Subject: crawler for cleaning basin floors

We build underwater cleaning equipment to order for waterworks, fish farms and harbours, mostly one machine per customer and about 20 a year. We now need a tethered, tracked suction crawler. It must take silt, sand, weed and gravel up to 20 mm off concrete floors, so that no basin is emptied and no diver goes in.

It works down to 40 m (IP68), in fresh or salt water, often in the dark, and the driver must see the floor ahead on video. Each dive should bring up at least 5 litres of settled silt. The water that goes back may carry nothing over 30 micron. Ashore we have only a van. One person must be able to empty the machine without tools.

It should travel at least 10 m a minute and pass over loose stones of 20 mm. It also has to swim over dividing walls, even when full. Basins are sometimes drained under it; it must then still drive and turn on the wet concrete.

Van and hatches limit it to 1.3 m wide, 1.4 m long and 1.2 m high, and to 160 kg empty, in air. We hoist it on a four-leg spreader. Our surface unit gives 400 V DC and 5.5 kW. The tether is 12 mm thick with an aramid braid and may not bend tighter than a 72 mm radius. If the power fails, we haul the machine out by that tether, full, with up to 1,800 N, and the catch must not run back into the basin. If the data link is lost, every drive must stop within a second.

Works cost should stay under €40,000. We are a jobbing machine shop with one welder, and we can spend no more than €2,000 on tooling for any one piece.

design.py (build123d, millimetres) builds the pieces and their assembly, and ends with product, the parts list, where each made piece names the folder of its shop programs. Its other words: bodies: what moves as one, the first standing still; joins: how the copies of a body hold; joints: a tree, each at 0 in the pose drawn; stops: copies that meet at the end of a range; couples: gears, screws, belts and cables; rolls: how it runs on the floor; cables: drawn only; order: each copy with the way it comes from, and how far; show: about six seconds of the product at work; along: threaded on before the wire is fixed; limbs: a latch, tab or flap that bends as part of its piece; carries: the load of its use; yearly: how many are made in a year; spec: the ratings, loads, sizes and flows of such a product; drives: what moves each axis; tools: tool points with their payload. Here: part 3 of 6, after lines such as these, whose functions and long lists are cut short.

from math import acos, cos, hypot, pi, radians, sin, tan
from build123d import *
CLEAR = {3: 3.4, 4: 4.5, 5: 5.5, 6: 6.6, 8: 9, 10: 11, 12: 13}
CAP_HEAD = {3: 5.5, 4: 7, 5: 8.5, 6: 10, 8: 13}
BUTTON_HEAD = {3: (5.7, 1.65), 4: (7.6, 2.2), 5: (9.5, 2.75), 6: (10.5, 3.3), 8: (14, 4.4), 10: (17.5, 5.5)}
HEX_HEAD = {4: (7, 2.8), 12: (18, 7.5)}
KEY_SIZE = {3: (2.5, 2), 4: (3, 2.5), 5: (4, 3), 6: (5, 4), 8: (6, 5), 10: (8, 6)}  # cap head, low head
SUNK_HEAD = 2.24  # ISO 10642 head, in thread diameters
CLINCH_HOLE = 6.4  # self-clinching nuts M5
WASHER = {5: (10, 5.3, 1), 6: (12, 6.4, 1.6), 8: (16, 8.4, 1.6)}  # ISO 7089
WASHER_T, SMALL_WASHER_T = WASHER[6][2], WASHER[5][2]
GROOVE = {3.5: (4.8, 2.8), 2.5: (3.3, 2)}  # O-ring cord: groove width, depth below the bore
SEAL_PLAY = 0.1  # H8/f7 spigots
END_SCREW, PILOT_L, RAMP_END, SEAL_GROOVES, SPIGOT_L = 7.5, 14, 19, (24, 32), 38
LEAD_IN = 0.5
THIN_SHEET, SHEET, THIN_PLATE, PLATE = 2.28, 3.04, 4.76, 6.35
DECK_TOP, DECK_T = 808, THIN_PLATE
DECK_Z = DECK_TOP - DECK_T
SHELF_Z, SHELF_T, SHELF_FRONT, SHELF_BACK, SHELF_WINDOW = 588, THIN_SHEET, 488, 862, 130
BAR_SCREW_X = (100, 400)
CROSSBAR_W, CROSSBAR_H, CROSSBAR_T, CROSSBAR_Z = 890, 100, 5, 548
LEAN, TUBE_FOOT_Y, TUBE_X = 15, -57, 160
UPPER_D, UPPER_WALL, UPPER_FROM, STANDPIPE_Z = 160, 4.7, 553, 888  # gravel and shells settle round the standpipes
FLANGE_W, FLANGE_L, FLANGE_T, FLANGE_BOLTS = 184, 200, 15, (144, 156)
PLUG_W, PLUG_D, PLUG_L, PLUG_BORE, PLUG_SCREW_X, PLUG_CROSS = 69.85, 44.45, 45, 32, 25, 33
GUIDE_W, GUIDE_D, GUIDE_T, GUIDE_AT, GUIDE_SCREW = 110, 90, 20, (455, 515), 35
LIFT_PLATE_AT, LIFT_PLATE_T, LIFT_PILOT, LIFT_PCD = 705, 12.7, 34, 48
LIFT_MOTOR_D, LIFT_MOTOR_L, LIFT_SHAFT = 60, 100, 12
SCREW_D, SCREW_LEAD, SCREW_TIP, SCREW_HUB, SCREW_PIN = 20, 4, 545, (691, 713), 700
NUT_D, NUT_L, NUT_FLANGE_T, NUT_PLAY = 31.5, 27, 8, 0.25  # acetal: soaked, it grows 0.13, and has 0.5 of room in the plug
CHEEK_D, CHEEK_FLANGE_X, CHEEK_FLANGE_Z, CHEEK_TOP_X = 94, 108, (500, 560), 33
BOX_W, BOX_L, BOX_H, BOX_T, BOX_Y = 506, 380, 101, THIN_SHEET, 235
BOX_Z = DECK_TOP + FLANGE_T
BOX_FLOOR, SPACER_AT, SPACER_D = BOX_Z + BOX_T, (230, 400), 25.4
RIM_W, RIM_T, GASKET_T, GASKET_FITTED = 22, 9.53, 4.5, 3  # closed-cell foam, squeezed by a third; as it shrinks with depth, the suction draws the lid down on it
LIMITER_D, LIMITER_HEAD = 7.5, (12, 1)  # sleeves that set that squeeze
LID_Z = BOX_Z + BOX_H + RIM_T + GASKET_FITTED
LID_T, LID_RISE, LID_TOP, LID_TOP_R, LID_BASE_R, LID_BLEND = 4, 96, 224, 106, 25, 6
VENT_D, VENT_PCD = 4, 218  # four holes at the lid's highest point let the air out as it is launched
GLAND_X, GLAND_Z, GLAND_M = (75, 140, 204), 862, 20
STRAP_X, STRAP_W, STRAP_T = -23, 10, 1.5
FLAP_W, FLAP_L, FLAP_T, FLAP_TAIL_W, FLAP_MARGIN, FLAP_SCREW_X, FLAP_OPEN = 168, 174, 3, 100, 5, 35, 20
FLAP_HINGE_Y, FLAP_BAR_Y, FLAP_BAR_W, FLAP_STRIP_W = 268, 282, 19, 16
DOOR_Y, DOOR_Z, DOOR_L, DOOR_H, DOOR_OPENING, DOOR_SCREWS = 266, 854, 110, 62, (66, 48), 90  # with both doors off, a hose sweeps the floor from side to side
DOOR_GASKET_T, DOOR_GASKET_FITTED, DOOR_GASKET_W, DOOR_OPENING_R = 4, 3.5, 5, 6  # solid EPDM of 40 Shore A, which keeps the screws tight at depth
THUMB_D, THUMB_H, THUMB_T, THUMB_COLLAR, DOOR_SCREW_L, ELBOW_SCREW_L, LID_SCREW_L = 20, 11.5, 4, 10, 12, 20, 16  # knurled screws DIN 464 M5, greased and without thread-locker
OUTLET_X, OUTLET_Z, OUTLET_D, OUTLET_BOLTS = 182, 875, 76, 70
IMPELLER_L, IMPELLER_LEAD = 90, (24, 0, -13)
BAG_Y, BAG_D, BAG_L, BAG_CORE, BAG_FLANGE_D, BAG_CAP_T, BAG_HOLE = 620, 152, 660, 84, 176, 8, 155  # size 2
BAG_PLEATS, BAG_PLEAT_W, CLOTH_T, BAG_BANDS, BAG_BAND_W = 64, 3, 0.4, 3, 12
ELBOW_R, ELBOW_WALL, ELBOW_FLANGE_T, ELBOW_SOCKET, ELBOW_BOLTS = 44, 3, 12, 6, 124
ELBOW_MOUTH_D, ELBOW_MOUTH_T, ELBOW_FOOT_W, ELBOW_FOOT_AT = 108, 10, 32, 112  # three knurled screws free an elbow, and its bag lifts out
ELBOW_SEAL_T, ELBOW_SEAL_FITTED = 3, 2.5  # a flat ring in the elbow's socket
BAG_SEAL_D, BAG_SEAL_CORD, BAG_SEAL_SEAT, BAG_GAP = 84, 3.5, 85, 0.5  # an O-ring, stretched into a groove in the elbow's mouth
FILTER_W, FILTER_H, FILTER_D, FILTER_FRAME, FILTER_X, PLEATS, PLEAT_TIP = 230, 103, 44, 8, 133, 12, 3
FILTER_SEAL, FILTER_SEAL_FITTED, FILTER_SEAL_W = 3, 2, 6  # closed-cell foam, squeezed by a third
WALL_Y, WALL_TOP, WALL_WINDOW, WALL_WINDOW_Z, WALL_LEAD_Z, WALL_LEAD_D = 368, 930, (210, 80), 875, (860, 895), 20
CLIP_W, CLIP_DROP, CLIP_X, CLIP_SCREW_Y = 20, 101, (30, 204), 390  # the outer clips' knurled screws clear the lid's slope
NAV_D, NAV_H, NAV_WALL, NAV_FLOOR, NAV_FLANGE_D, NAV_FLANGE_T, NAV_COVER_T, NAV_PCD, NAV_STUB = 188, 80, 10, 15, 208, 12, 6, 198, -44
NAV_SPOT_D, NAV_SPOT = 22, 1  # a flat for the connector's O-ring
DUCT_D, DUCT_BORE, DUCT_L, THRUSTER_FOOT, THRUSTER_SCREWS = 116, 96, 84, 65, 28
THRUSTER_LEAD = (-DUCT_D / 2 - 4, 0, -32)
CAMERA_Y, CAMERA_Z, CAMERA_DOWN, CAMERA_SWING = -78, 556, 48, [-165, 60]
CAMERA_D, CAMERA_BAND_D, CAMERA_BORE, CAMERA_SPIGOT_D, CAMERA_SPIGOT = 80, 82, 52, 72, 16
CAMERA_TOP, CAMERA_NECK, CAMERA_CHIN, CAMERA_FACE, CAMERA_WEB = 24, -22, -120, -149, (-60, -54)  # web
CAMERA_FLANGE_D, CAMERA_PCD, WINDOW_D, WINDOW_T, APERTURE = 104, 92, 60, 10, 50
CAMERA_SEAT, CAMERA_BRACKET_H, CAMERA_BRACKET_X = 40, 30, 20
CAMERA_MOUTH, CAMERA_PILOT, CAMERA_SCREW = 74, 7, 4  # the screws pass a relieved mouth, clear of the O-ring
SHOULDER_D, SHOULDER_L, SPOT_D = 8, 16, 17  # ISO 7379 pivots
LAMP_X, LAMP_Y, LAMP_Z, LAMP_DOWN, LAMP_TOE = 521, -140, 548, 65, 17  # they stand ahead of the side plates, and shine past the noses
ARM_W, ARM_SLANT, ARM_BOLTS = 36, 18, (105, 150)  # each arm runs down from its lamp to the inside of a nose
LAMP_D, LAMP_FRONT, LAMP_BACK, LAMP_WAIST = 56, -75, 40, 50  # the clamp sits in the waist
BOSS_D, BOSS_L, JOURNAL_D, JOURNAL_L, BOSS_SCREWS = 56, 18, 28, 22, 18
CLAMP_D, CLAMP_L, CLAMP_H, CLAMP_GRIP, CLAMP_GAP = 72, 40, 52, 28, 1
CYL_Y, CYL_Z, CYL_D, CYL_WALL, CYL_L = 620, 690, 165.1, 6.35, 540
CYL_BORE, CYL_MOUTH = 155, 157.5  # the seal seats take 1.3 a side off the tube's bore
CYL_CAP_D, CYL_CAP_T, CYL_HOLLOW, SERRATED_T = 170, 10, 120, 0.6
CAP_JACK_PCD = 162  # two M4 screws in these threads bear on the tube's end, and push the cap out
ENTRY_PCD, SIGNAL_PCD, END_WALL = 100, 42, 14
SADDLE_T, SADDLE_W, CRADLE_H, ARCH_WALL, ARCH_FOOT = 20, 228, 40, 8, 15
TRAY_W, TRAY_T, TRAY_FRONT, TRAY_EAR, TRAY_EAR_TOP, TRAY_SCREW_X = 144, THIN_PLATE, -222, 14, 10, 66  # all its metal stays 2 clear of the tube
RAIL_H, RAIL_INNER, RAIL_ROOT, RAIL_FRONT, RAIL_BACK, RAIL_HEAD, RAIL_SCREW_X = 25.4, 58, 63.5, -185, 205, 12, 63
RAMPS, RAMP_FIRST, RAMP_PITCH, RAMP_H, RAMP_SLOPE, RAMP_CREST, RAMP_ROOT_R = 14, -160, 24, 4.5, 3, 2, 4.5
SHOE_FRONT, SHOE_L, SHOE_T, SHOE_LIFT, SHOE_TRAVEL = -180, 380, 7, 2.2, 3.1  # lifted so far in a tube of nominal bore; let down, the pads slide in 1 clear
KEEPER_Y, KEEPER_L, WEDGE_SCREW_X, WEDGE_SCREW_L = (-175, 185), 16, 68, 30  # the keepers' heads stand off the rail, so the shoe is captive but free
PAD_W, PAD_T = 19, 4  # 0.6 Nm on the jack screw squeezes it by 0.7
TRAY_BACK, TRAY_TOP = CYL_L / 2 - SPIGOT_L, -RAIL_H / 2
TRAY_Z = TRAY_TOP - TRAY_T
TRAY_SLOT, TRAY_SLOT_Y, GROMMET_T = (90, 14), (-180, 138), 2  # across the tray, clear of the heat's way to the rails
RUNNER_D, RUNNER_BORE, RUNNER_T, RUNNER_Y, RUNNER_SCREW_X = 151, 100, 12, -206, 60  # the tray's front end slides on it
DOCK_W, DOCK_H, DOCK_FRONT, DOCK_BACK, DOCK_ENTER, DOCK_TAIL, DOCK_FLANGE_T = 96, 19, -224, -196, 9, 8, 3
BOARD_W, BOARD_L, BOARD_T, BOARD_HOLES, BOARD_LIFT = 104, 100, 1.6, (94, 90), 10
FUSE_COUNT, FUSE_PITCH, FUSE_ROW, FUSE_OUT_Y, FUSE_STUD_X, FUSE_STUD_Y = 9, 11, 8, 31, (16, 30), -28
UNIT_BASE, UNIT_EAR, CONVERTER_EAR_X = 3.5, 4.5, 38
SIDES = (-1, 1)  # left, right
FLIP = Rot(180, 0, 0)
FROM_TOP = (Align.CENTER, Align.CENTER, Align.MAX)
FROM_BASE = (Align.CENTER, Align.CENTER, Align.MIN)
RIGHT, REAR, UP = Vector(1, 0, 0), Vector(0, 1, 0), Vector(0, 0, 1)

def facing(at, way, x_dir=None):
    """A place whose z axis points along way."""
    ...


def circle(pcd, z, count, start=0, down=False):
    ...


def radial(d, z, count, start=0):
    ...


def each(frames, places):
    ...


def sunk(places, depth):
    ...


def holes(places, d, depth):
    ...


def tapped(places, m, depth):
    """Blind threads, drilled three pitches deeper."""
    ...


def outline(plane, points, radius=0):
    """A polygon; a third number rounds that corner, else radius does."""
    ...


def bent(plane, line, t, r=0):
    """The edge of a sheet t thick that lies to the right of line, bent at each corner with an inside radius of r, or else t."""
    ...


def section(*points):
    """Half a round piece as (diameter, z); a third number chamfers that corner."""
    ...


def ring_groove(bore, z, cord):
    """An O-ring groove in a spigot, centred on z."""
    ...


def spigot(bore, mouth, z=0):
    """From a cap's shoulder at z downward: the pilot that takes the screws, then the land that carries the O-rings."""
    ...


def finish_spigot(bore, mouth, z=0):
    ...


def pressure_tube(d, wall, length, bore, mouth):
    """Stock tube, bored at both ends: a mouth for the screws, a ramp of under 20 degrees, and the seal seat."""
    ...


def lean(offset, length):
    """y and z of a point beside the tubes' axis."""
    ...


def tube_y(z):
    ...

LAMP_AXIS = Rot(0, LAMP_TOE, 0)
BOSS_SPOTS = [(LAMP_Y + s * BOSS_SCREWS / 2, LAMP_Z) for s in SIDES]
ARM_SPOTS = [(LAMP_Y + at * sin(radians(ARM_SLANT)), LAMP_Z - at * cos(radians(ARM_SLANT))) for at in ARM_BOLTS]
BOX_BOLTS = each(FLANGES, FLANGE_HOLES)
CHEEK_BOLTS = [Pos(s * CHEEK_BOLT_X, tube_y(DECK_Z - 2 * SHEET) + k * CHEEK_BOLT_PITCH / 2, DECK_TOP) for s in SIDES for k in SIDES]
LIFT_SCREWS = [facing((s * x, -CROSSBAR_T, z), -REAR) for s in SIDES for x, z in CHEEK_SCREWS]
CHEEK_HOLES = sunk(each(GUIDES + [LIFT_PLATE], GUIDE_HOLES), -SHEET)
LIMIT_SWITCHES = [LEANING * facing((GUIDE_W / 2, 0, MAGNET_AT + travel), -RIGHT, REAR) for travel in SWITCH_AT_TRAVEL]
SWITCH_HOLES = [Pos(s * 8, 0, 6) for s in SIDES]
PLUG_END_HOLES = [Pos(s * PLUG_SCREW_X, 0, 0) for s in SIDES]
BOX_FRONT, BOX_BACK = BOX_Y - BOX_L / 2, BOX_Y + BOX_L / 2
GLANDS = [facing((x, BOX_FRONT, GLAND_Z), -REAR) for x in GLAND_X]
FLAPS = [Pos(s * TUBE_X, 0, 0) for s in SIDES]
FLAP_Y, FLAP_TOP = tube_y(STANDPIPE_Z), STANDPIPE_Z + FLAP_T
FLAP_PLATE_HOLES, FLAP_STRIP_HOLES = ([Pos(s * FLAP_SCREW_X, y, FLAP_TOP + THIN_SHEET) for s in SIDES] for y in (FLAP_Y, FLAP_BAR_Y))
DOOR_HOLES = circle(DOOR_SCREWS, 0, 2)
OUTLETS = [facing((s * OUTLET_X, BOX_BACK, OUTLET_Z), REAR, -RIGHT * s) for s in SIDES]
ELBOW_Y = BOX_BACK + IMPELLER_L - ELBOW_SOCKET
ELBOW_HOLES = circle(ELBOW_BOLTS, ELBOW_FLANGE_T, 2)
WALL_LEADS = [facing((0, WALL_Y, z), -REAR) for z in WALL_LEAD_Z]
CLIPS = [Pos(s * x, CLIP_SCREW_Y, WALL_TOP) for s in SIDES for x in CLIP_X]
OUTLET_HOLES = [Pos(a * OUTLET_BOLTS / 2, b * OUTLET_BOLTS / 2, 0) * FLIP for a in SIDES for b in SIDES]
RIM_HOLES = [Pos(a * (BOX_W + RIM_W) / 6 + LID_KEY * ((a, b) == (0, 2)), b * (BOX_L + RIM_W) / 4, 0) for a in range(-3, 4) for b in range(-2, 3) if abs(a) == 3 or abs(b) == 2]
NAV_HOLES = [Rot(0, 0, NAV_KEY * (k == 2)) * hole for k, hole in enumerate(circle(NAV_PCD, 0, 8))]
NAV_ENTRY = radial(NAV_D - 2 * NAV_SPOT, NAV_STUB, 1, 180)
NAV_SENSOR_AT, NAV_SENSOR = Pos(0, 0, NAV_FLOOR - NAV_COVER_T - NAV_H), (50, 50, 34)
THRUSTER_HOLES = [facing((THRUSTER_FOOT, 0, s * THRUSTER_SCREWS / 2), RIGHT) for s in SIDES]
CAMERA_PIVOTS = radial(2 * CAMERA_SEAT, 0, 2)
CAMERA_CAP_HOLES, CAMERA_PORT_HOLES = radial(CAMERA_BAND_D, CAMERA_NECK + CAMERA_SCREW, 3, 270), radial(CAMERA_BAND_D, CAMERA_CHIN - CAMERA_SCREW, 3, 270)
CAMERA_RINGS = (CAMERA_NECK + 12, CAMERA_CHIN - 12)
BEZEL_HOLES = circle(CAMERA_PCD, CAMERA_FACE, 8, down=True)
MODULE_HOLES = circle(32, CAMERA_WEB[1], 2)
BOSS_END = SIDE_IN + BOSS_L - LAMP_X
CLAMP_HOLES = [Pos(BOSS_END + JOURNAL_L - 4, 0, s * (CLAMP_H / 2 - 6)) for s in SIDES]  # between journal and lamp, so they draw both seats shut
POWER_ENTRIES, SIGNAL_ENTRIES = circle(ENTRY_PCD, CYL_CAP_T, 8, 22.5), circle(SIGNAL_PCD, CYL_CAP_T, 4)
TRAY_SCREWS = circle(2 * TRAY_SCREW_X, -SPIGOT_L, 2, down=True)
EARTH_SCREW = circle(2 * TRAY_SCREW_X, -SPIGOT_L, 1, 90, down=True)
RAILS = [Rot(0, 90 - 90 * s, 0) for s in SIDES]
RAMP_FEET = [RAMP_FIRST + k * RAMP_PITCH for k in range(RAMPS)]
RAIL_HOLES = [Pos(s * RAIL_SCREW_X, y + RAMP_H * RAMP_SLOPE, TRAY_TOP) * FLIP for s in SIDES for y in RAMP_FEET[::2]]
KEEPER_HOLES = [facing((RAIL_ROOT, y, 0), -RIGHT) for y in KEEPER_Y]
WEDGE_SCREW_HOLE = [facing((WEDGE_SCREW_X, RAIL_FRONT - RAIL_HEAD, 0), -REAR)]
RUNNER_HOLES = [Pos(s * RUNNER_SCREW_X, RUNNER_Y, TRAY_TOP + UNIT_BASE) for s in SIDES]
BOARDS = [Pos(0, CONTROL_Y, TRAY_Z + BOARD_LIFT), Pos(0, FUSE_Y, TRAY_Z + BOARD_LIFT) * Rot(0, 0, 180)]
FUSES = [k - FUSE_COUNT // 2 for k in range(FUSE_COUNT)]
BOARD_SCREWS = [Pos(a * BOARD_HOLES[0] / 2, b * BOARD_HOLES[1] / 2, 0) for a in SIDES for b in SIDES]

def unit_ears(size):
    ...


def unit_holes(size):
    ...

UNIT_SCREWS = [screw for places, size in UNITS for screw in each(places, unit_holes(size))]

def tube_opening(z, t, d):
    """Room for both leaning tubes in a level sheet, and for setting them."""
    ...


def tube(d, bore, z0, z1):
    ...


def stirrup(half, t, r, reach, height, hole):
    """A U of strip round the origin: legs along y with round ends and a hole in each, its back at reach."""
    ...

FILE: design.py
def make_right_cheek():
    t, x, half = SHEET, GUIDE_W / 2, CHEEK_D / 2
    low, high = CHEEK_FLANGE_Z
    top = DECK_Z - 2 * t
    front, back = (tube_y(top) + s * half / cos(radians(LEAN)) for s in SIDES)
    web = [(2 * t, low), (*lean(-half, GUIDE_AT[0] - 4), 5), (*lean(half, GUIDE_AT[0] - 4), 5), (back, top), (front, top), (*lean(-half, 620), 20), (2 * t, high)]
    with BuildPart() as cheek:
        extrude(outline(Plane.YZ.offset(x), web), t, dir=RIGHT)
        flange = [(x, 2 * t + 1), (x, 0, 2 * t), (CHEEK_FLANGE_X, 0), (CHEEK_FLANGE_X, t), (x + t, t, t), (x + t, 2 * t + 1)]
        extrude(outline(Plane.XY.offset(low), flange), high - low, dir=UP)
        roof = [(x, top), (x, DECK_Z - t, t), (CHEEK_TOP_X, DECK_Z - t), (CHEEK_TOP_X, DECK_Z), (x + t, DECK_Z, 2 * t), (x + t, top)]
        extrude(outline(Plane.XZ.offset(-front), roof), back - front, dir=REAR)
        holes(sunk(LIFT_SCREWS, CROSSBAR_T) + sunk(CHEEK_BOLTS, DECK_T), CLEAR[6], t)
        holes(CHEEK_HOLES, CLEAR[5], t)
        holes(sunk(each(LIMIT_SWITCHES, SWITCH_HOLES), 6), 3, t)
    return cheek.part


def make_left_cheek():
    with BuildPart() as cheek:
        mirror(make_right_cheek(), Plane.YZ)
    return cheek.part


def make_lead_screw():
    low, high = SCREW_HUB
    with BuildPart() as screw:
        revolve(section((0, SCREW_TIP), (SCREW_D, SCREW_TIP, 2), (SCREW_D, low), (30, low, 1), (30, high, 1), (LIFT_SHAFT + 0.03, high, LEAD_IN), (LIFT_SHAFT + 0.03, low + 2), (0, low + 2)), Axis.Z)
        holes(radial(30, SCREW_PIN, 1, 90), 4, 31)
    return screw.part


def make_lead_nut():
    with BuildPart() as nut:
        with BuildSketch():
            SlotOverall(2 * PLUG_SCREW_X + 18, 40)
        extrude(amount=NUT_FLANGE_T)
        Cylinder(NUT_D / 2, NUT_L, align=FROM_TOP)
        holes([Pos(0, 0, NUT_FLANGE_T)], SCREW_D + NUT_PLAY, NUT_FLANGE_T + NUT_L)
        holes(sunk(PLUG_END_HOLES, -NUT_FLANGE_T), CLEAR[5], NUT_FLANGE_T)
    return nut.part


def make_lift_motor_case():
    pilot, bearing = LIFT_PILOT - 0.05, LIFT_SHAFT + 0.1
    with BuildPart() as case:
        revolve(section((bearing, -3), (pilot, -3, LEAD_IN), (pilot, 0), (LIFT_MOTOR_D, 0, 1), (LIFT_MOTOR_D, LIFT_MOTOR_L, 4), (0, LIFT_MOTOR_L), (0, 26), (30.2, 26), (30.2, 14), (bearing, 14)), Axis.Z)
        holes(circle(LIFT_PCD, 0, 4, 45, down=True), 5, 10)
        with Locations(radial(LIFT_MOTOR_D - 4, LIFT_MOTOR_L - 40, 1, 90)):
            Cylinder(7, 14, align=FROM_BASE)
    return case.part


def make_lift_motor_output():
    base = LIFT_PLATE_AT + LIFT_PLATE_T
    tip = SCREW_HUB[0] + 2 - base
    with BuildPart() as shaft:
        revolve(section((0, tip), (LIFT_SHAFT, tip, LEAD_IN), (LIFT_SHAFT, 14.05), (30, 14.05), (30, 25.95), (0, 25.95)), Axis.Z)
        holes(radial(LIFT_SHAFT, SCREW_PIN - base, 1, 90), 4, LIFT_SHAFT + 1)
    return shaft.part


def make_limit_switch():
    with BuildPart() as switch:
        Box(24, 14, 6, align=FROM_BASE)
        holes(SWITCH_HOLES, CLEAR[3], 6)
    return switch.part


# ================================================================ filter box
def trough_outside():
    top, r = BOX_Z + BOX_H, 2 * BOX_T
    return [(BOX_FRONT, top), (BOX_FRONT, BOX_Z, r), (BOX_BACK, BOX_Z, r), (BOX_BACK, top)]


def make_box_trough():
    t, top = BOX_T, BOX_Z + BOX_H
    inside = [(BOX_BACK - t, top), (BOX_BACK - t, BOX_Z + t, t), (BOX_FRONT + t, BOX_Z + t, t), (BOX_FRONT + t, top)]
    with BuildPart() as trough:
        extrude(outline(Plane.YZ, trough_outside() + inside), BOX_W / 2 - t, both=True)
        extrude(tube_opening(BOX_Z, t, UPPER_D), t, mode=Mode.SUBTRACT)
        holes(sunk(BOX_BOLTS, -t), CLEAR[6], t)
        holes(GLANDS, GLAND_M + 0.2, t)
        holes(OUTLETS, OUTLET_D, t)
        holes(sunk(each(OUTLETS, OUTLET_HOLES), -t), CLEAR[5], t)
    return trough.part

def make_box_side():
    door = facing((BOX_T / 2, DOOR_Y, DOOR_Z), RIGHT, REAR)
    with BuildPart() as side:
        extrude(outline(Plane.YZ, trough_outside()), BOX_T / 2, both=True)
        with BuildSketch(Plane(door)):
            RectangleRounded(*DOOR_OPENING, DOOR_OPENING_R)
        extrude(amount=-BOX_T, mode=Mode.SUBTRACT)
        holes(each([door], DOOR_HOLES), CLINCH_HOLE, BOX_T)
    return side.part


def make_dump_door():
    with BuildPart() as door:
        with BuildSketch():
            RectangleRounded(DOOR_L, DOOR_H, 12)
        extrude(amount=SHEET)
        holes(sunk(DOOR_HOLES, -SHEET), CLEAR[5], SHEET)
    return door.part


def make_door_gasket():
    with BuildPart() as gasket:
        with BuildSketch():
            RectangleRounded(*[size + 2 * DOOR_GASKET_W for size in DOOR_OPENING], DOOR_OPENING_R + DOOR_GASKET_W)
            RectangleRounded(*DOOR_OPENING, DOOR_OPENING_R, mode=Mode.SUBTRACT)
        extrude(amount=DOOR_GASKET_T)
    return gasket.part


def make_flap_bar():
    with BuildPart() as bar:
        with Locations((0, FLAP_BAR_Y, STANDPIPE_Z)):
            Box(BOX_W - 2 * BOX_T, FLAP_BAR_W, PLATE, align=FROM_TOP)
        holes(each(FLAPS, sunk(FLAP_STRIP_HOLES, THIN_SHEET + FLAP_T)), 5, PLATE)
    return bar.part


def make_flap():
    """Its tail is the hinge."""
    with BuildPart() as flap:
        with BuildSketch(Plane.XY.offset(STANDPIPE_Z)):
            with Locations((0, FLAP_Y)):
                SlotOverall(FLAP_L, FLAP_W, rotation=90)
                Rectangle(FLAP_TAIL_W, FLAP_BAR_Y + FLAP_STRIP_W / 2 - FLAP_Y, align=(Align.CENTER, Align.MIN))
        extrude(amount=FLAP_T)
        holes(sunk(FLAP_PLATE_HOLES + FLAP_STRIP_HOLES, THIN_SHEET), CLEAR[5], FLAP_T)
    return flap.part


def make_flap_plate():
    """Weights the flap, and carries the water above it to the standpipe's rim."""
    with BuildPart() as plate:
        with BuildSketch(Plane.XY.offset(FLAP_TOP)):
            with Locations((0, FLAP_Y)):
                SlotOverall(FLAP_L - 2 * FLAP_MARGIN, FLAP_W - 2 * FLAP_MARGIN, rotation=90)
        extrude(amount=THIN_SHEET)
        holes(FLAP_PLATE_HOLES, CLEAR[5], THIN_SHEET)
    return plate.part


def make_flap_strip():
    with BuildPart() as strip:
        with BuildSketch(Plane.XY.offset(FLAP_TOP)):
            with Locations((0, FLAP_BAR_Y)):
                RectangleRounded(FLAP_TAIL_W, FLAP_STRIP_W, 3)
        extrude(amount=THIN_SHEET)
        holes(FLAP_STRIP_HOLES, CLEAR[5], THIN_SHEET)
    return strip.part


def rim(t, hole):
    with BuildPart() as frame:
        with BuildSketch():
            RectangleRounded(BOX_W + 2 * RIM_W, BOX_L + 2 * RIM_W, RIM_W / 2)
            Rectangle(BOX_W - 2 * BOX_T, BOX_L - 2 * BOX_T, mode=Mode.SUBTRACT)
        extrude(amount=t)
        holes(sunk(RIM_HOLES, -t), hole, t)
    return frame.part


def make_box_rim():
    return rim(RIM_T, 5)


def make_lid_gasket():
    return rim(GASKET_T, LIMITER_D)


def lid_form(t, margin=0):
    """The lid's inside (t = 0) or its outside, as a solid on a base that reaches margin past the flange."""
    base = (BOX_W - 24, BOX_L - 24)
    grow = [2 * t * (hypot((b - LID_TOP) / 2, LID_RISE) - (b - LID_TOP) / 2) / LID_RISE for b in base]
    with BuildPart() as form:
        with BuildSketch(Plane.XY.offset(t)):
            RectangleRounded(base[0] + grow[0], base[1] + grow[1], LID_BASE_R + min(grow) / 2)
        with BuildSketch(Plane.XY.offset(LID_RISE + t)):
            RectangleRounded(LID_TOP + grow[0], LID_TOP + grow[1], LID_TOP_R + min(grow) / 2)
        loft(ruled=True)
        with BuildSketch(Plane.XY.offset(t)):
            RectangleRounded(BOX_W + 2 * (RIM_W + margin), BOX_L + 2 * (RIM_W + margin), RIM_W / 2)
        extrude(amount=-LID_T - 5)
        fillet(form.faces().sort_by(Axis.Z)[-1].edges(), LID_BLEND + t)
        flange = form.faces().filter_by(Plane.XY).sort_by(Axis.Z)[1]
        fillet(flange.inner_wires()[0].edges(), LID_BLEND + LID_T - t)
    return form.part


def make_lid():
    with BuildPart() as lid:
        add(lid_form(LID_T))
        add(lid_form(0, 10), mode=Mode.SUBTRACT)
        holes(sunk(RIM_HOLES, -LID_T), LIMITER_D + 1, LID_T)
        holes(sunk(NAV_HOLES, -LID_RISE - LID_T), 6, LID_T)
        holes(circle(VENT_PCD, LID_RISE + LID_T, 4, 45), VENT_D, LID_T + 1)
    return lid.part


def make_filter_wall():
    """Shuts the impellers' room off from the rest of the box, except through the filters."""
    t = BOX_T
    with BuildPart() as wall:
        extrude(bent(Plane.YZ, [(WALL_Y, BOX_FLOOR), (WALL_Y, WALL_TOP), (BOX_BACK - t, WALL_TOP)], t), BOX_W / 2 - t, both=True)
        with BuildSketch(Plane.XZ.offset(-WALL_Y)):
            with Locations(*[(s * FILTER_X, WALL_WINDOW_Z) for s in SIDES]):
                RectangleRounded(*WALL_WINDOW, 6)
        extrude(amount=-t, mode=Mode.SUBTRACT)
        holes(WALL_LEADS, WALL_LEAD_D, t)
        holes(CLIPS, CLINCH_HOLE, t)
    return wall.part


def filter_window(y, grow):
    """The outline of the wall's window, as a filter that stands on the floor at the origin sees it."""
    with BuildSketch(Plane.XZ.offset(-y)) as sketch:
        with Locations((0, WALL_WINDOW_Z - BOX_FLOOR)):
            RectangleRounded(*[size + 2 * grow for size in WALL_WINDOW], 6 + grow)
    return sketch.sketch


def make_filter():
    """Pleats potted in a frame, with a collar that enters the wall at y = 0. Its edges are bevelled to clear the welds."""
    width, height, back = FILTER_W - 2 * FILTER_FRAME, FILTER_H - 2 * FILTER_FRAME, FILTER_SEAL_FITTED + 3
    folds = [((k / PLEATS - 1) * (width + 1) / 2, -(back + 1 + PLEAT_TIP, FILTER_D - 1)[k % 2]) for k in range(2 * PLEATS + 1)]
    with BuildPart() as panel:
        with Locations((0, -(FILTER_D + FILTER_SEAL_FITTED) / 2, FILTER_H / 2)):
            Box(FILTER_W, FILTER_D - FILTER_SEAL_FITTED, FILTER_H)
        chamfer(panel.edges().filter_by(Axis.X), 2.5)
        with Locations((0, -back - FILTER_D / 2, FILTER_H / 2)):
            Box(width, FILTER_D, height, mode=Mode.SUBTRACT)
        extrude(filter_window(BOX_T, -0.5), BOX_T + FILTER_SEAL_FITTED, dir=-REAR)
        extrude(filter_window(BOX_T, -3), BOX_T + back, dir=-REAR, mode=Mode.SUBTRACT)
        extrude(outline(Plane.XY.offset(FILTER_H / 2), folds + [(x, y + PLEAT_TIP) for x, y in folds[::-1]]), height / 2 + 1, both=True)
    return panel.part


def make_filter_seal():
    with BuildPart() as seal:
        extrude(filter_window(-FILTER_SEAL_FITTED, FILTER_SEAL_W), FILTER_SEAL, dir=REAR)
        extrude(filter_window(-FILTER_SEAL_FITTED, 0), FILTER_SEAL, dir=REAR, mode=Mode.SUBTRACT)
    return seal.part


def make_filter_clip():
    """Screwed to the top of the wall at the origin; it reaches over a filter and presses it back."""
    front = WALL_Y - FILTER_D - CLIP_SCREW_Y
    with BuildPart() as clip:
        extrude(bent(Plane.YZ, [(CLIP_W / 2, 0), (front, 0), (front, -CLIP_DROP)], SHEET), CLIP_W / 2, both=True)
        holes([Pos(0, 0, SHEET)], CLEAR[5], SHEET)
    return clip.part


def make_box_spacer():
    with BuildPart() as spacer:
        Cylinder(SPACER_D / 2, FLANGE_T, align=FROM_BASE)
        holes([Pos(0, 0, FLANGE_T)], 6, FLANGE_T)
    return spacer.part


def make_strap():
    rim_z, reach = BOX_Z + BOX_H, BOX_L / 2 + RIM_W
    half = [(BOX_L / 2, BOX_Z), (reach, rim_z), (reach, LID_Z + LID_T), (LID_TOP / 2 + 1, LID_Z + LID_RISE + LID_T)]
    loop = outline(Plane.XY, [(BOX_Y + y, z) for y, z in half] + [(BOX_Y - y, z) for y, z in half[::-1]])
    with BuildPart() as strap:
        with BuildSketch(Plane.YZ):
            offset(loop, STRAP_T)
            add(loop, mode=Mode.SUBTRACT)
        extrude(amount=STRAP_W / 2, both=True)
        with Locations((0, BOX_Y - reach - 2, rim_z - 10)):
            Box(STRAP_W + 4, 8, 12)  # ratchet head
    return strap.part


def make_nav_pod():
    bore, top = NAV_D - 2 * NAV_WALL, -NAV_COVER_T
    low = top - NAV_H
    with BuildPart() as pod:
        revolve(section((0, low), (NAV_D, low, 4), (NAV_D, top - NAV_FLANGE_T), (NAV_FLANGE_D, top - NAV_FLANGE_T, 1), (NAV_FLANGE_D, top, LEAD_IN), (bore, top, 1.5), (bore, low + NAV_FLOOR), (0, low + NAV_FLOOR)), Axis.Z)
        holes(sunk(NAV_HOLES, NAV_COVER_T), 5, NAV_FLANGE_T)
        holes(NAV_ENTRY, 12.2, NAV_WALL + 1)
        holes(sunk(NAV_ENTRY, -NAV_SPOT), NAV_SPOT_D, NAV_SPOT)
        tapped(sunk(each([NAV_SENSOR_AT], unit_holes(NAV_SENSOR)), UNIT_BASE), 3, 8)
    return pod.part


def make_nav_cover():
    bore, low = NAV_D - 2 * NAV_WALL, -NAV_COVER_T - NAV_FLANGE_T
    with BuildPart() as cover:
        revolve(section((0, 0), (NAV_FLANGE_D, 0, 1), (NAV_FLANGE_D, -NAV_COVER_T, LEAD_IN), (bore - 0.2, -NAV_COVER_T), (bore - 0.2, low, 1), (0, low)), Axis.Z)
        ring_groove(bore, low + NAV_FLANGE_T / 2, 3.5)
        holes(NAV_HOLES, CLEAR[5], NAV_COVER_T)
    return cover.part


# ================================================================ impellers and thrusters
def propeller(hub, d, count, z):
    """A rotor on an 8 mm stub that ends at z = -20, with blades of even pitch about z."""
    with BuildPart() as blade:
        for r, chord, angle in ((hub / 2 - 6, 0.3 * d, 48), (0.36 * d, 0.36 * d, 30), (0.47 * d, 0.24 * d, 23)):
            with BuildSketch(Plane.YZ.offset(r).shift_origin((r, 0, z))):
                Rectangle(chord, 2, rotation=angle)
        loft(ruled=True)
    with BuildPart() as rotor:
        revolve(section((8.1, -0.2), (hub, -0.2), (hub, -26), (hub * 0.4, -38), (0, -38), (0, -20.1), (12.2, -20.1), (12.2, -15.9), (8.1, -15.9)), Axis.Z)
        with PolarLocations(0, count):
            add(blade.part)
    return rotor.part


def motor_pod(d, length):
    """Potted stator with a round nose, on the stub that the rotor runs on."""
    shape = [(0, -20), (6, -20), (6, -16), (4, -16), (4, 0), (d / 2, 0), (d / 2, length, d / 2 - 3), (0, length)]
    return outline(Plane.XZ, shape)


def make_thruster_body():
    half, r, bore = DUCT_L / 2, DUCT_D / 2, DUCT_BORE / 2
    with BuildPart() as body:
        revolve(outline(Plane.XZ, [(bore, -half), (bore + 4, -half), (r, 0, 150), (r, half, 2), (r - 5, half, 2), (bore, half - 18, 30)]), Axis.Z)
        revolve(motor_pod(42, 70), Axis.Z)
        with PolarLocations(bore / 2 + 9, 4), Locations((0, 0, 16)):
            Box(bore - 12, 3, 20)
        with Locations(((bore + 2 + THRUSTER_FOOT) / 2, 0, 0)):
            Box(THRUSTER_FOOT - bore - 2, 22, THRUSTER_SCREWS + 20)
        with Locations(facing(THRUSTER_LEAD, -RIGHT)):
            Cylinder(6, 12, align=FROM_TOP)
        holes(THRUSTER_HOLES, 5, 12)
    return body.part


def make_thruster_propeller():
    return propeller(42, DUCT_BORE, 3, -14)


IMPELLER_SEAT = Pos(0, 0, 37) * FLIP
IMPELLER_LUGS = circle(ELBOW_BOLTS, IMPELLER_L - ELBOW_SOCKET, 2)


def make_impeller_body():
    """Its flange lies on z = 0, with the duct behind the box and the motor's nose inside it."""
    with BuildPart() as body:
        with BuildSketch():
            RectangleRounded(OUTLET_BOLTS + 18, OUTLET_BOLTS + 18, 9)
        extrude(amount=10)
        with BuildSketch(Plane.XY.offset(IMPELLER_L - ELBOW_SOCKET)):
            SlotCenterToCenter(ELBOW_BOLTS, 16)
        extrude(amount=-12)
        Cylinder(OUTLET_D / 2 + 4, IMPELLER_L, align=FROM_BASE)
        holes([Pos(0, 0, IMPELLER_L)], OUTLET_D, IMPELLER_L)
        revolve(IMPELLER_SEAT * motor_pod(34, 62), Axis.Z)
        with PolarLocations(OUTLET_D / 4 + 8, 3, 90), Locations((0, 0, 31)):
            Box(OUTLET_D / 2 - 12, 3, 10)
        with Locations(facing(IMPELLER_LEAD, RIGHT)):
            Cylinder(6, 14, align=FROM_TOP)
        holes(OUTLET_HOLES, 5, 10)
        holes(IMPELLER_LUGS, 5, 12)
    return body.part


def make_outlet_elbow():
    """Its socket slips over the end of the duct at z = 0. Its mouth looks along +y onto the bag, and its foot steps over the bag's flange to the deck."""
    reach, deck = BAG_Y - ELBOW_Y, OUTLET_Z - DECK_TOP
    bend, mouth, step, toe = reach - ELBOW_R, deck - BAG_CAP_T - BAG_GAP, reach + BAG_FLANGE_D / 2 + 2, reach + ELBOW_FOOT_AT + THUMB_D / 2
    heel, pad = toe - THUMB_D - 2, deck - ELBOW_FLANGE_T
    at_mouth = facing((0, mouth, reach), REAR)
    groove_w, groove_depth = GROOVE[BAG_SEAL_CORD]

    def duct(d, mode):
        Cylinder(d / 2, bend, align=FROM_BASE, mode=mode)
        revolve(Plane.XY.offset(bend) * Face(Wire.make_circle(d / 2)), Axis((0, ELBOW_R, bend), -RIGHT), 90, mode=mode)
        with Locations(at_mouth):
            Cylinder(d / 2, mouth - ELBOW_R, align=FROM_TOP, mode=mode)

    with BuildPart() as elbow:
        duct(OUTLET_D + 2 * ELBOW_WALL, Mode.ADD)
        with BuildSketch():
            Circle(OUTLET_D / 2 + 9)
            SlotCenterToCenter(ELBOW_BOLTS, 20)
        extrude(amount=ELBOW_FLANGE_T)
        with Locations(at_mouth):
            Cylinder(ELBOW_MOUTH_D / 2, ELBOW_MOUTH_T, align=FROM_TOP)
        foot = [(mouth, reach), (mouth, step), (deck, step), (deck, toe), (pad, toe), (pad, heel), (mouth - ELBOW_MOUTH_T, heel, 3), (mouth - 3 * ELBOW_MOUTH_T, reach)]
        extrude(outline(Plane.YZ, foot), ELBOW_FOOT_W / 2, both=True)
        duct(OUTLET_D, Mode.SUBTRACT)
        with BuildSketch(Plane(at_mouth)):
            Circle(BAG_SEAL_SEAT / 2 + groove_w)
            Circle(BAG_SEAL_SEAT / 2, mode=Mode.SUBTRACT)
        extrude(amount=BAG_GAP - groove_depth, mode=Mode.SUBTRACT)
        holes([FLIP], OUTLET_D + 8.4, ELBOW_SOCKET + ELBOW_SEAL_FITTED)
        holes(ELBOW_HOLES + [facing((0, pad, reach + ELBOW_FOOT_AT), -REAR)], CLEAR[5], ELBOW_FLANGE_T)
    return elbow.part


def make_filter_bag():
    """Its flange lies on the deck at z = 0. The water goes from the core outward, so the catch stays inside when it is lifted out."""
    low, collar = BAG_CAP_T - BAG_L, BAG_HOLE - 0.4
    with BuildPart() as bag:
        with BuildSketch():
            for cloth, mode in ((CLOTH_T, Mode.ADD), (0, Mode.SUBTRACT)):
                root, tip, half = BAG_CORE / 2 + cloth, BAG_D / 2 - 1 + cloth, BAG_PLEAT_W / 2 + cloth
                pleat = [Pos(root, -half), Pos(tip, -half), Pos(tip, half), Pos(root, half)]
                Polygon(*[corner.position for corner in each(circle(0, 0, BAG_PLEATS), pleat)], align=None, mode=mode)
        extrude(amount=low)
        revolve(section((OUTLET_D, BAG_CAP_T), (BAG_FLANGE_D, BAG_CAP_T, 1), (BAG_FLANGE_D, 0, 3), (collar, 0), (collar, -BAG_CAP_T, 1.5), (OUTLET_D, -BAG_CAP_T)), Axis.Z)
        revolve(section((0, low), (BAG_D, low, LEAD_IN), (BAG_D, low + BAG_CAP_T), (0, low + BAG_CAP_T)), Axis.Z)
        for k in range(BAG_BANDS):
            z = low * (k + 1) / (BAG_BANDS + 1)
            add(tube(BAG_D, BAG_D - 1.6, z - BAG_BAND_W / 2, z + BAG_BAND_W / 2))
    return bag.part


def make_impeller_rotor():
    return propeller(34, OUTLET_D, 4, -14)


# ================================================================ camera and lamps
def make_camera_barrel():
    land, pilot, band = CAMERA_SPIGOT_D - SEAL_PLAY, CAMERA_MOUTH - 2 * SEAL_PLAY, 7
    top, low = CAMERA_NECK + CAMERA_SPIGOT, CAMERA_CHIN - CAMERA_SPIGOT
    outside = [(land, top, 0.7), (land, CAMERA_NECK + CAMERA_PILOT), (pilot, CAMERA_NECK + CAMERA_PILOT, 0.3), (pilot, CAMERA_NECK), (CAMERA_BAND_D, CAMERA_NECK), (CAMERA_BAND_D, CAMERA_NECK - band), (CAMERA_D - 2, CAMERA_NECK - band),
               (CAMERA_D - 2, CAMERA_CHIN + band), (CAMERA_BAND_D, CAMERA_CHIN + band), (CAMERA_BAND_D, CAMERA_CHIN), (pilot, CAMERA_CHIN), (pilot, CAMERA_CHIN - CAMERA_PILOT, 0.3), (land, CAMERA_CHIN - CAMERA_PILOT), (land, low, 0.7)]
    inside = [(CAMERA_BORE, low, LEAD_IN), (CAMERA_BORE, CAMERA_WEB[0]), (20, CAMERA_WEB[0]), (20, CAMERA_WEB[1]), (CAMERA_BORE, CAMERA_WEB[1]), (CAMERA_BORE, top, LEAD_IN)]
    with BuildPart() as barrel:
        revolve(section(*outside, *inside), Axis.Z)
        for z in CAMERA_RINGS:
            ring_groove(CAMERA_SPIGOT_D, z, 2.5)
        tapped(sunk(CAMERA_CAP_HOLES + CAMERA_PORT_HOLES, (CAMERA_BAND_D - pilot) / 2), 3, 7)
        holes(MODULE_HOLES, CLEAR[3], CAMERA_WEB[1] - CAMERA_WEB[0])
    return barrel.part


def camera_socket(z, way):
    """From the mouth at z inward: the relief that the screws pass, a ramp, and the O-ring's seat."""
    depths = [(CAMERA_MOUTH + 1, 0), (CAMERA_MOUTH, LEAD_IN), (CAMERA_MOUTH, CAMERA_PILOT), (CAMERA_SPIGOT_D, CAMERA_PILOT + 3), (CAMERA_SPIGOT_D, CAMERA_SPIGOT + 0.5)]
    return [(d, z + way * depth) for d, depth in depths]


def make_camera_cap():
    r, socket = CAMERA_BAND_D / 2, [(d / 2, z) for d, z in camera_socket(CAMERA_NECK, 1)]
    shape = [(0, CAMERA_TOP), (r, CAMERA_TOP, 17), (r, CAMERA_NECK), *socket, (15, socket[-1][1]), (15, CAMERA_TOP - 12), (0, CAMERA_TOP - 12)]
    with BuildPart() as cap:
        revolve(outline(Plane.XZ, shape), Axis.Z)
        holes([Pos(0, 0, CAMERA_TOP)], 12, 12)
        holes(sunk(CAMERA_PIVOTS, -1), SPOT_D, 1)
        tapped(CAMERA_PIVOTS, 6, 13)
        holes(CAMERA_CAP_HOLES, CLEAR[3], r - CAMERA_MOUTH / 2 + 0.5)
    return cap.part


def make_camera_port():
    floor, seat, flange = CAMERA_CHIN - CAMERA_SPIGOT - 0.5, CAMERA_FACE + WINDOW_T, CAMERA_FACE + 12
    with BuildPart() as port:
        revolve(section(*camera_socket(CAMERA_CHIN, -1)[::-1], (CAMERA_BAND_D, CAMERA_CHIN), (CAMERA_BAND_D, flange), (CAMERA_FLANGE_D, flange, 1), (CAMERA_FLANGE_D, CAMERA_FACE, LEAD_IN),
                        (WINDOW_D, CAMERA_FACE, 1), (WINDOW_D, seat), (APERTURE, seat), (APERTURE, floor)), Axis.Z)
        holes(BEZEL_HOLES, 4, flange - CAMERA_FACE)
        holes(CAMERA_PORT_HOLES, CLEAR[3], (CAMERA_BAND_D - CAMERA_MOUTH) / 2 + 0.5)
    return port.part


def make_camera_window():
    d = WINDOW_D - 0.15
    with BuildPart() as window:
        revolve(section((0, 0), (d, 0, 0.3), (d, WINDOW_T, LEAD_IN), (0, WINDOW_T)), Axis.Z)
        ring_groove(WINDOW_D, WINDOW_T / 2, 2.5)
    return window.part


def make_camera_bezel():
    with BuildPart() as bezel:
        add(tube(CAMERA_FLANGE_D, APERTURE, CAMERA_FACE - SHEET, CAMERA_FACE))
        holes(sunk(BEZEL_HOLES, -SHEET), CLEAR[4], SHEET)
    return bezel.part


def make_camera_bracket():
    back = -CROSSBAR_T - CAMERA_Y
    with BuildPart() as bracket:
        add(stirrup(CAMERA_SEAT + WASHER_T, SHEET, SHEET, back - SHEET, CAMERA_BRACKET_H, SHOULDER_D + 0.3))
        holes([facing((s * CAMERA_BRACKET_X, back, 0), REAR) for s in SIDES], CLEAR[5], SHEET)
    return bracket.part


def make_camera_module():
    with BuildPart() as module:
        revolve(section((0, 0), (44, 0), (44, -45), (20, -45), (20, -72, 1), (0, -72)), Axis.Z)
        holes(sunk(MODULE_HOLES, CAMERA_WEB[1]), 3, 8)
    return module.part


def make_lamp_arm():
    with BuildPart() as arm:
        with BuildSketch(Plane.YZ):
            with Locations(Pos(LAMP_Y, LAMP_Z) * Rot(0, 0, ARM_SLANT - 90)):
                Circle(BOSS_D / 2)
                with Locations((ARM_BOLTS[1] / 2, 0)):
                    SlotCenterToCenter(ARM_BOLTS[1], ARM_W)
        extrude(amount=PLATE / 2, both=True)
        holes([facing((PLATE / 2, y, z), RIGHT) for y, z in BOSS_SPOTS + ARM_SPOTS], CLEAR[6], PLATE)
    return arm.part


def make_lamp_boss():
    end = BOSS_L + JOURNAL_L
    with BuildPart() as boss:
        revolve(section((0, 0), (BOSS_D, 0, LEAD_IN), (BOSS_D, BOSS_L, 4), (JOURNAL_D, BOSS_L), (JOURNAL_D, end), (JOURNAL_D + 6, end), (JOURNAL_D + 6, end + 4, LEAD_IN), (0, end + 4)), Axis.Z)
        tapped(circle(BOSS_SCREWS, 0, 2, down=True), 6, 14)
    return boss.part


def make_lamp_clamp_a():
    """One half of the clamp that grips both the lamp and the journal."""
    inner = BOSS_END + 0.5
    with BuildPart() as ring:
        revolve(section((0, -CLAMP_L / 2), (CLAMP_D, -CLAMP_L / 2, 2), (CLAMP_D, CLAMP_L / 2, 2), (0, CLAMP_L / 2)), Axis.Z)
    with BuildPart() as clamp:
        with BuildSketch(Plane.XZ):
            with Locations((inner / 2, 0)):
                RectangleRounded(-inner, CLAMP_H, 4)
        extrude(amount=CLAMP_GRIP / 2, both=True)
        with Locations(facing((inner, 0, 0), RIGHT)):
            Cylinder(JOURNAL_D / 2 + 7, -inner, align=FROM_BASE)
        with Locations(LAMP_AXIS):
            add(ring.part)
            Cylinder(LAMP_WAIST / 2 + 0.08, 3 * CLAMP_L, mode=Mode.SUBTRACT)
        for end, width in ((Pos(), LAMP_D + 9), (FLIP, LAMP_D + 1)):  # room for the lamp on both sides of its waist
            with Locations(LAMP_AXIS * end * Pos(0, 0, CLAMP_L / 2)):
                Box(width, CLAMP_D, CLAMP_L, align=FROM_BASE, mode=Mode.SUBTRACT)
        holes([facing((inner, 0, 0), -RIGHT)], JOURNAL_D, JOURNAL_L)
        holes([facing((BOSS_END + JOURNAL_L + 0.1, 0, 0), -RIGHT)], JOURNAL_D + 7, 4.5)
        holes(each(CLAMP_HOLES, [facing((0, CLAMP_GRIP / 2, 0), REAR)]), CLEAR[5], CLAMP_GRIP)
        split(bisect_by=Plane.XZ.offset(-CLAMP_GAP / 2), keep=Keep.BOTTOM)
    return clamp.part


def make_lamp_clamp_b():
    with BuildPart() as clamp:
        mirror(make_lamp_clamp_a(), Plane.XZ)
    return clamp.part


def make_lamp():
    half, bezel = CLAMP_L / 2 + 0.3, LAMP_FRONT + 12
    with BuildPart() as lamp:
        revolve(section((0, LAMP_FRONT + 4), (44, LAMP_FRONT + 4), (48, LAMP_FRONT), (LAMP_D, LAMP_FRONT, 1), (LAMP_D, bezel - 1), (LAMP_D - 2, bezel), (LAMP_D, bezel + 1),
                        (LAMP_D, -half), (LAMP_WAIST, -half), (LAMP_WAIST, half), (LAMP_D + 8, half, 1), (LAMP_D + 8, LAMP_BACK, 4),
                        (14, LAMP_BACK), (12, LAMP_BACK + 14), (0, LAMP_BACK + 14)), Axis.Z)
    return lamp.part


# ================================================================ electronics cylinder
def make_cylinder_tube():
    return pressure_tube(CYL_D, CYL_WALL, CYL_L, CYL_BORE, CYL_MOUTH)


def make_cylinder_cap():
    floor = CYL_CAP_T - END_WALL
    with BuildPart() as cap:
        revolve(section((0, CYL_CAP_T), (CYL_CAP_D, CYL_CAP_T, 1), (CYL_CAP_D, 0), *spigot(CYL_BORE, CYL_MOUTH), (CYL_HOLLOW, -SPIGOT_L, LEAD_IN), (CYL_HOLLOW, floor), (0, floor)), Axis.Z)
        finish_spigot(CYL_BORE, CYL_MOUTH)
        holes(POWER_ENTRIES, 16, END_WALL)
        holes(SIGNAL_ENTRIES, 12, END_WALL)
        holes(circle(CAP_JACK_PCD, CYL_CAP_T, 2), 4, CYL_CAP_T)
        tapped(TRAY_SCREWS + EARTH_SCREW, 4, 8.5)
    return cap.part


def make_tray():
    t, half = TRAY_T, TRAY_W / 2
    root = TRAY_BACK - 4 * t
    ear = [(root - 1, TRAY_TOP), (TRAY_BACK - t, TRAY_TOP), (TRAY_BACK - t, TRAY_EAR_TOP)]
    with BuildPart() as tray:
        extrude(outline(Plane.XY.offset(TRAY_Z), [(-half, TRAY_FRONT, 5), (half, TRAY_FRONT, 5), (half, root), (-half, root)]), t, dir=UP)
        for s in SIDES:
            extrude(bent(Plane.YZ.offset(s * half), ear, t, 1.5 * t), TRAY_EAR, dir=-RIGHT * s)
        holes([facing((s * TRAY_SCREW_X, TRAY_BACK, 0), REAR) for s in SIDES] + sunk(RUNNER_HOLES, UNIT_BASE), CLEAR[4], t)
        holes(sunk(UNIT_SCREWS, UNIT_BASE), 3, t)
        holes(sunk(RAIL_HOLES, -t), CLEAR[3], t)
        holes(sunk(each(BOARDS, BOARD_SCREWS), BOARD_LIFT - t), 4.2, t)
        with BuildSketch(Plane.XY.offset(TRAY_Z)):
            with Locations(*[(0, y) for y in TRAY_SLOT_Y]):
                SlotOverall(*TRAY_SLOT)
        extrude(amount=t, mode=Mode.SUBTRACT)
    return tray.part


def make_tray_runner():
    with BuildPart() as runner:
        with BuildSketch(Plane.XZ.offset(-RUNNER_Y)):
            Circle(RUNNER_D / 2)
            Circle(RUNNER_BORE / 2, mode=Mode.SUBTRACT)
            with Locations((0, TRAY_Z + RUNNER_D / 2)):
                Rectangle(RUNNER_D + 2, RUNNER_D, mode=Mode.SUBTRACT)
        extrude(amount=RUNNER_T / 2, both=True)
        tapped(sunk(RUNNER_HOLES, UNIT_BASE + TRAY_T), 4, 13.5)
    return runner.part


def make_slot_grommet():
    """Lines a slot of the tray, whose top is z = 0."""
    with BuildPart() as grommet:
        for grow, z0, z1, mode in ((2, 0, 1.5, Mode.ADD), (0, -TRAY_T, 0, Mode.ADD), (0.6, -TRAY_T - 1.5, -TRAY_T, Mode.ADD), (-GROMMET_T, -TRAY_T - 1.5, 1.5, Mode.SUBTRACT)):
            with BuildSketch(Plane.XY.offset(z0)):
                SlotOverall(*[size + 2 * grow for size in TRAY_SLOT])
            extrude(amount=z1 - z0, mode=mode)
    return grommet.part

def make_dock_socket():
    """On the tray's front end."""
    with BuildPart() as socket:
        with Locations(facing((0, DOCK_FRONT, 0), REAR, RIGHT)):
            Box(DOCK_W + 8, RAIL_H, DOCK_BACK - DOCK_FRONT, align=FROM_BASE)
            Box(DOCK_W + 1, DOCK_H + 1, DOCK_ENTER + 0.5, align=FROM_BASE, mode=Mode.SUBTRACT)
        with Locations((0, RUNNER_Y, TRAY_TOP)):
            Box(2 * RUNNER_SCREW_X + 12, RUNNER_T, UNIT_BASE, align=FROM_BASE)
        holes(RUNNER_HOLES, CLEAR[4], UNIT_BASE)
    return socket.part


def make_dock_plug():
    """Across the inner face of the front cap, at z = 0; it mates as the cap is pushed home."""
    with BuildPart() as plug:
        with BuildSketch():
            SlotCenterToCenter(2 * TRAY_SCREW_X, 14)
        extrude(amount=DOCK_FLANGE_T)
        with Locations((0, 0, -DOCK_TAIL)):
            Box(DOCK_W, DOCK_H, DOCK_TAIL + TRAY_BACK + DOCK_FRONT + DOCK_ENTER, align=FROM_BASE)
        holes(circle(2 * TRAY_SCREW_X, DOCK_FLANGE_T, 2), CLEAR[4], DOCK_FLANGE_T)
    return plug.part


def make_leak_probe():
    with BuildPart() as probe:
        Box(16, 8, 4, align=FROM_BASE)
    return probe.part


def make_heat_rail():
    """The right one; it is tapped in both faces, and turned over for the left."""
    crest, run, front, head = RAIL_ROOT + RAMP_H, RAMP_H * RAMP_SLOPE, RAIL_FRONT - RAIL_HEAD, TRAY_W / 2
    ramps = [p for y in RAMP_FEET for p in ((RAIL_ROOT, y, RAMP_ROOT_R), (crest, y + run), (crest, y + run + RAMP_CREST), (RAIL_ROOT, y + run + RAMP_CREST + RAMP_H, RAMP_ROOT_R))]
    shape = [(RAIL_INNER, front), (head, front), (head, RAIL_FRONT), (RAIL_ROOT, RAIL_FRONT, RAMP_ROOT_R), *ramps, (RAIL_ROOT, RAIL_BACK), (RAIL_INNER, RAIL_BACK)]
    stroke = SHOE_TRAVEL * RAMP_SLOPE
    with BuildPart() as rail:
        extrude(outline(Plane.XY, shape), RAIL_H / 2, both=True)
        with BuildSketch(Plane.YZ.offset(RAIL_INNER)):
            with Locations(*[(y + stroke / 2, 0) for y in KEEPER_Y]):
                SlotCenterToCenter(stroke, CLEAR[4])
        extrude(amount=RAIL_ROOT - RAIL_INNER + 1, mode=Mode.SUBTRACT)
        tapped([hole for hole in each(RAILS, RAIL_HOLES) if hole.position.X > 0], 3, 9)
        holes(WEDGE_SCREW_HOLE, 4, RAIL_HEAD + RAMP_ROOT_R)
    return rail.part


def make_heat_shoe():
    """As it lies on the right rail when it is let down. Its ramps run in heat paste."""
    root, run, face, back = RAIL_ROOT + RAMP_H, RAMP_H * RAMP_SLOPE, RAIL_ROOT + SHOE_T, RAMP_PITCH - RAMP_CREST
    ramps = [p for y in RAMP_FEET for p in ((RAIL_ROOT, y), (root, y + run, RAMP_ROOT_R), (root, y + back - RAMP_H, RAMP_ROOT_R), (RAIL_ROOT, y + back))]
    with BuildPart() as shoe:
        extrude(outline(Plane.XY, [(face, SHOE_FRONT), (RAIL_ROOT, SHOE_FRONT), *ramps, (RAIL_ROOT, SHOE_FRONT + SHOE_L), (face, SHOE_FRONT + SHOE_L)]), RAIL_H / 2, both=True)
        holes(KEEPER_HOLES, 4, SHOE_T)
    return shoe.part


def make_gap_pad():
    with BuildPart() as pad:
        Box(PAD_W, SHOE_L, PAD_T, align=FROM_BASE)
    return pad.part


CRADLE_BASE = SHELF_Z + SHELF_T - CYL_Z


def saddle_holes(top):
    return [facing((s * BAR_SCREW_X[0], top, 0), REAR) for s in SIDES]


def make_cradle():
    top = CRADLE_BASE + CRADLE_H
    with BuildPart() as cradle:
        with BuildSketch():
            with Locations((0, top - CRADLE_H / 2)):
                RectangleRounded(SADDLE_W, CRADLE_H, 2)
            Circle(CYL_D / 2, mode=Mode.SUBTRACT)
        extrude(amount=SADDLE_T / 2, both=True)
        holes(saddle_holes(top), CLEAR[6], CRADLE_H)
    return cradle.part


def make_arch():
    r, foot = CYL_D / 2, CRADLE_BASE + CRADLE_H + CLAMP_GAP
    leg, half = r + ARCH_WALL, SADDLE_W / 2
    with BuildPart() as arch:
        with BuildSketch():
            Circle(leg)
            add(outline(Plane.XY, [(-half, foot), (half, foot), (half, foot + ARCH_FOOT, 2), (leg, foot + ARCH_FOOT, 3.5), (leg, 0), (-leg, 0), (-leg, foot + ARCH_FOOT, 3.5), (-half, foot + ARCH_FOOT, 2)]))
            with Locations((0, -r)):
                SlotCenterToCenter(CYL_D, CYL_D, rotation=90, mode=Mode.SUBTRACT)
            with Locations((0, foot - r)):
                Rectangle(SADDLE_W, CYL_D, mode=Mode.SUBTRACT)
        extrude(amount=SADDLE_T / 2, both=True)
        holes(saddle_holes(foot + ARCH_FOOT), CLEAR[6], ARCH_FOOT)
    return arch.part


def board():
    with BuildPart() as piece:
        Box(BOARD_W, BOARD_L, BOARD_T, align=FROM_BASE)
        holes(sunk(BOARD_SCREWS, -BOARD_T), 3.2, BOARD_T)
    return piece.part


def make_control_board():
    return board()


def make_fuse_board():
    with BuildPart() as piece:
        add(board())
        holes([Pos(k * FUSE_PITCH, FUSE_ROW, BOARD_T) for k in FUSES], 2.4, BOARD_T)  # pegs of the ATO fuse holders
        holes([Pos(s * x, FUSE_STUD_Y, BOARD_T) for x in FUSE_STUD_X for s in SIDES], 5.3, BOARD_T)  # under the M5 terminals
    return piece.part


def make_unit(size):
    """A potted electronic unit on a metal base."""
    width, length, height = size
    with BuildPart() as unit:
        with BuildSketch():
            RectangleRounded(width, length, 4)
        extrude(amount=height)
        with Locations(*[(x, 0) for x in unit_ears(size)]):
            Box(16, length + 4 * UNIT_EAR, UNIT_BASE, align=FROM_BASE)
        holes(unit_holes(size), CLEAR[3], UNIT_BASE)
    return unit.part


# ================================================================ standard parts
def hexagon(flats, z0, z1, mode=Mode.ADD):
    corners = [(flats / 2 / cos(pi / 6) * cos(k * pi / 3), flats / 2 / cos(pi / 6) * sin(k * pi / 3)) for k in range(6)]
    extrude(outline(Plane.XY.offset(z0), corners), z1 - z0, dir=UP, mode=mode)


def make_screw(name):
    """By its standard name, such as ISO4762 M5x16."""
    standard, size = name.split(" M")
    m, length = map(int, size.split("x"))
    shank = [(0, -length), (m, -length, 0.1 * m)]
    with BuildPart() as screw:
        if standard == "ISO4762":
            revolve(section(*shank, (m, 0), (CAP_HEAD[m], 0), (CAP_HEAD[m], m, 0.1 * m), (0, m)), Axis.Z)
            hexagon(KEY_SIZE[m][0], 0.45 * m, m, Mode.SUBTRACT)
        elif standard == "ISO7380":
            d, h = BUTTON_HEAD[m]
            revolve(section(*shank, (m, 0), (d, 0), (d, 0.15 * h), (0.88 * d, 0.45 * h), (0.68 * d, 0.78 * h), (0.48 * d, h), (0, h)), Axis.Z)
            hexagon(KEY_SIZE[m][1], 0.4 * h, h, Mode.SUBTRACT)
        elif standard == "ISO10642":
            revolve(section(*shank, (m, -0.62 * m), (SUNK_HEAD * m, 0), (0, 0)), Axis.Z)
            hexagon(KEY_SIZE[m][1], -0.44 * m, 0, Mode.SUBTRACT)
        else:
            revolve(section(*shank, (m, 0), (0, 0)), Axis.Z)
            hexagon(HEX_HEAD[m][0], 0, HEX_HEAD[m][1])
    return screw.part


def make_nut(m, flats, height, overall=0):
    with BuildPart() as nut:
        hexagon(flats, 0, height)
        if overall:
            Cylinder(0.45 * flats, overall, align=FROM_BASE)
        Cylinder(m / 2, 3 * (overall or height), mode=Mode.SUBTRACT)
    return nut.part


def make_washer(m):
    d, bore, t = WASHER[m]
    return tube(d, bore, 0, t)
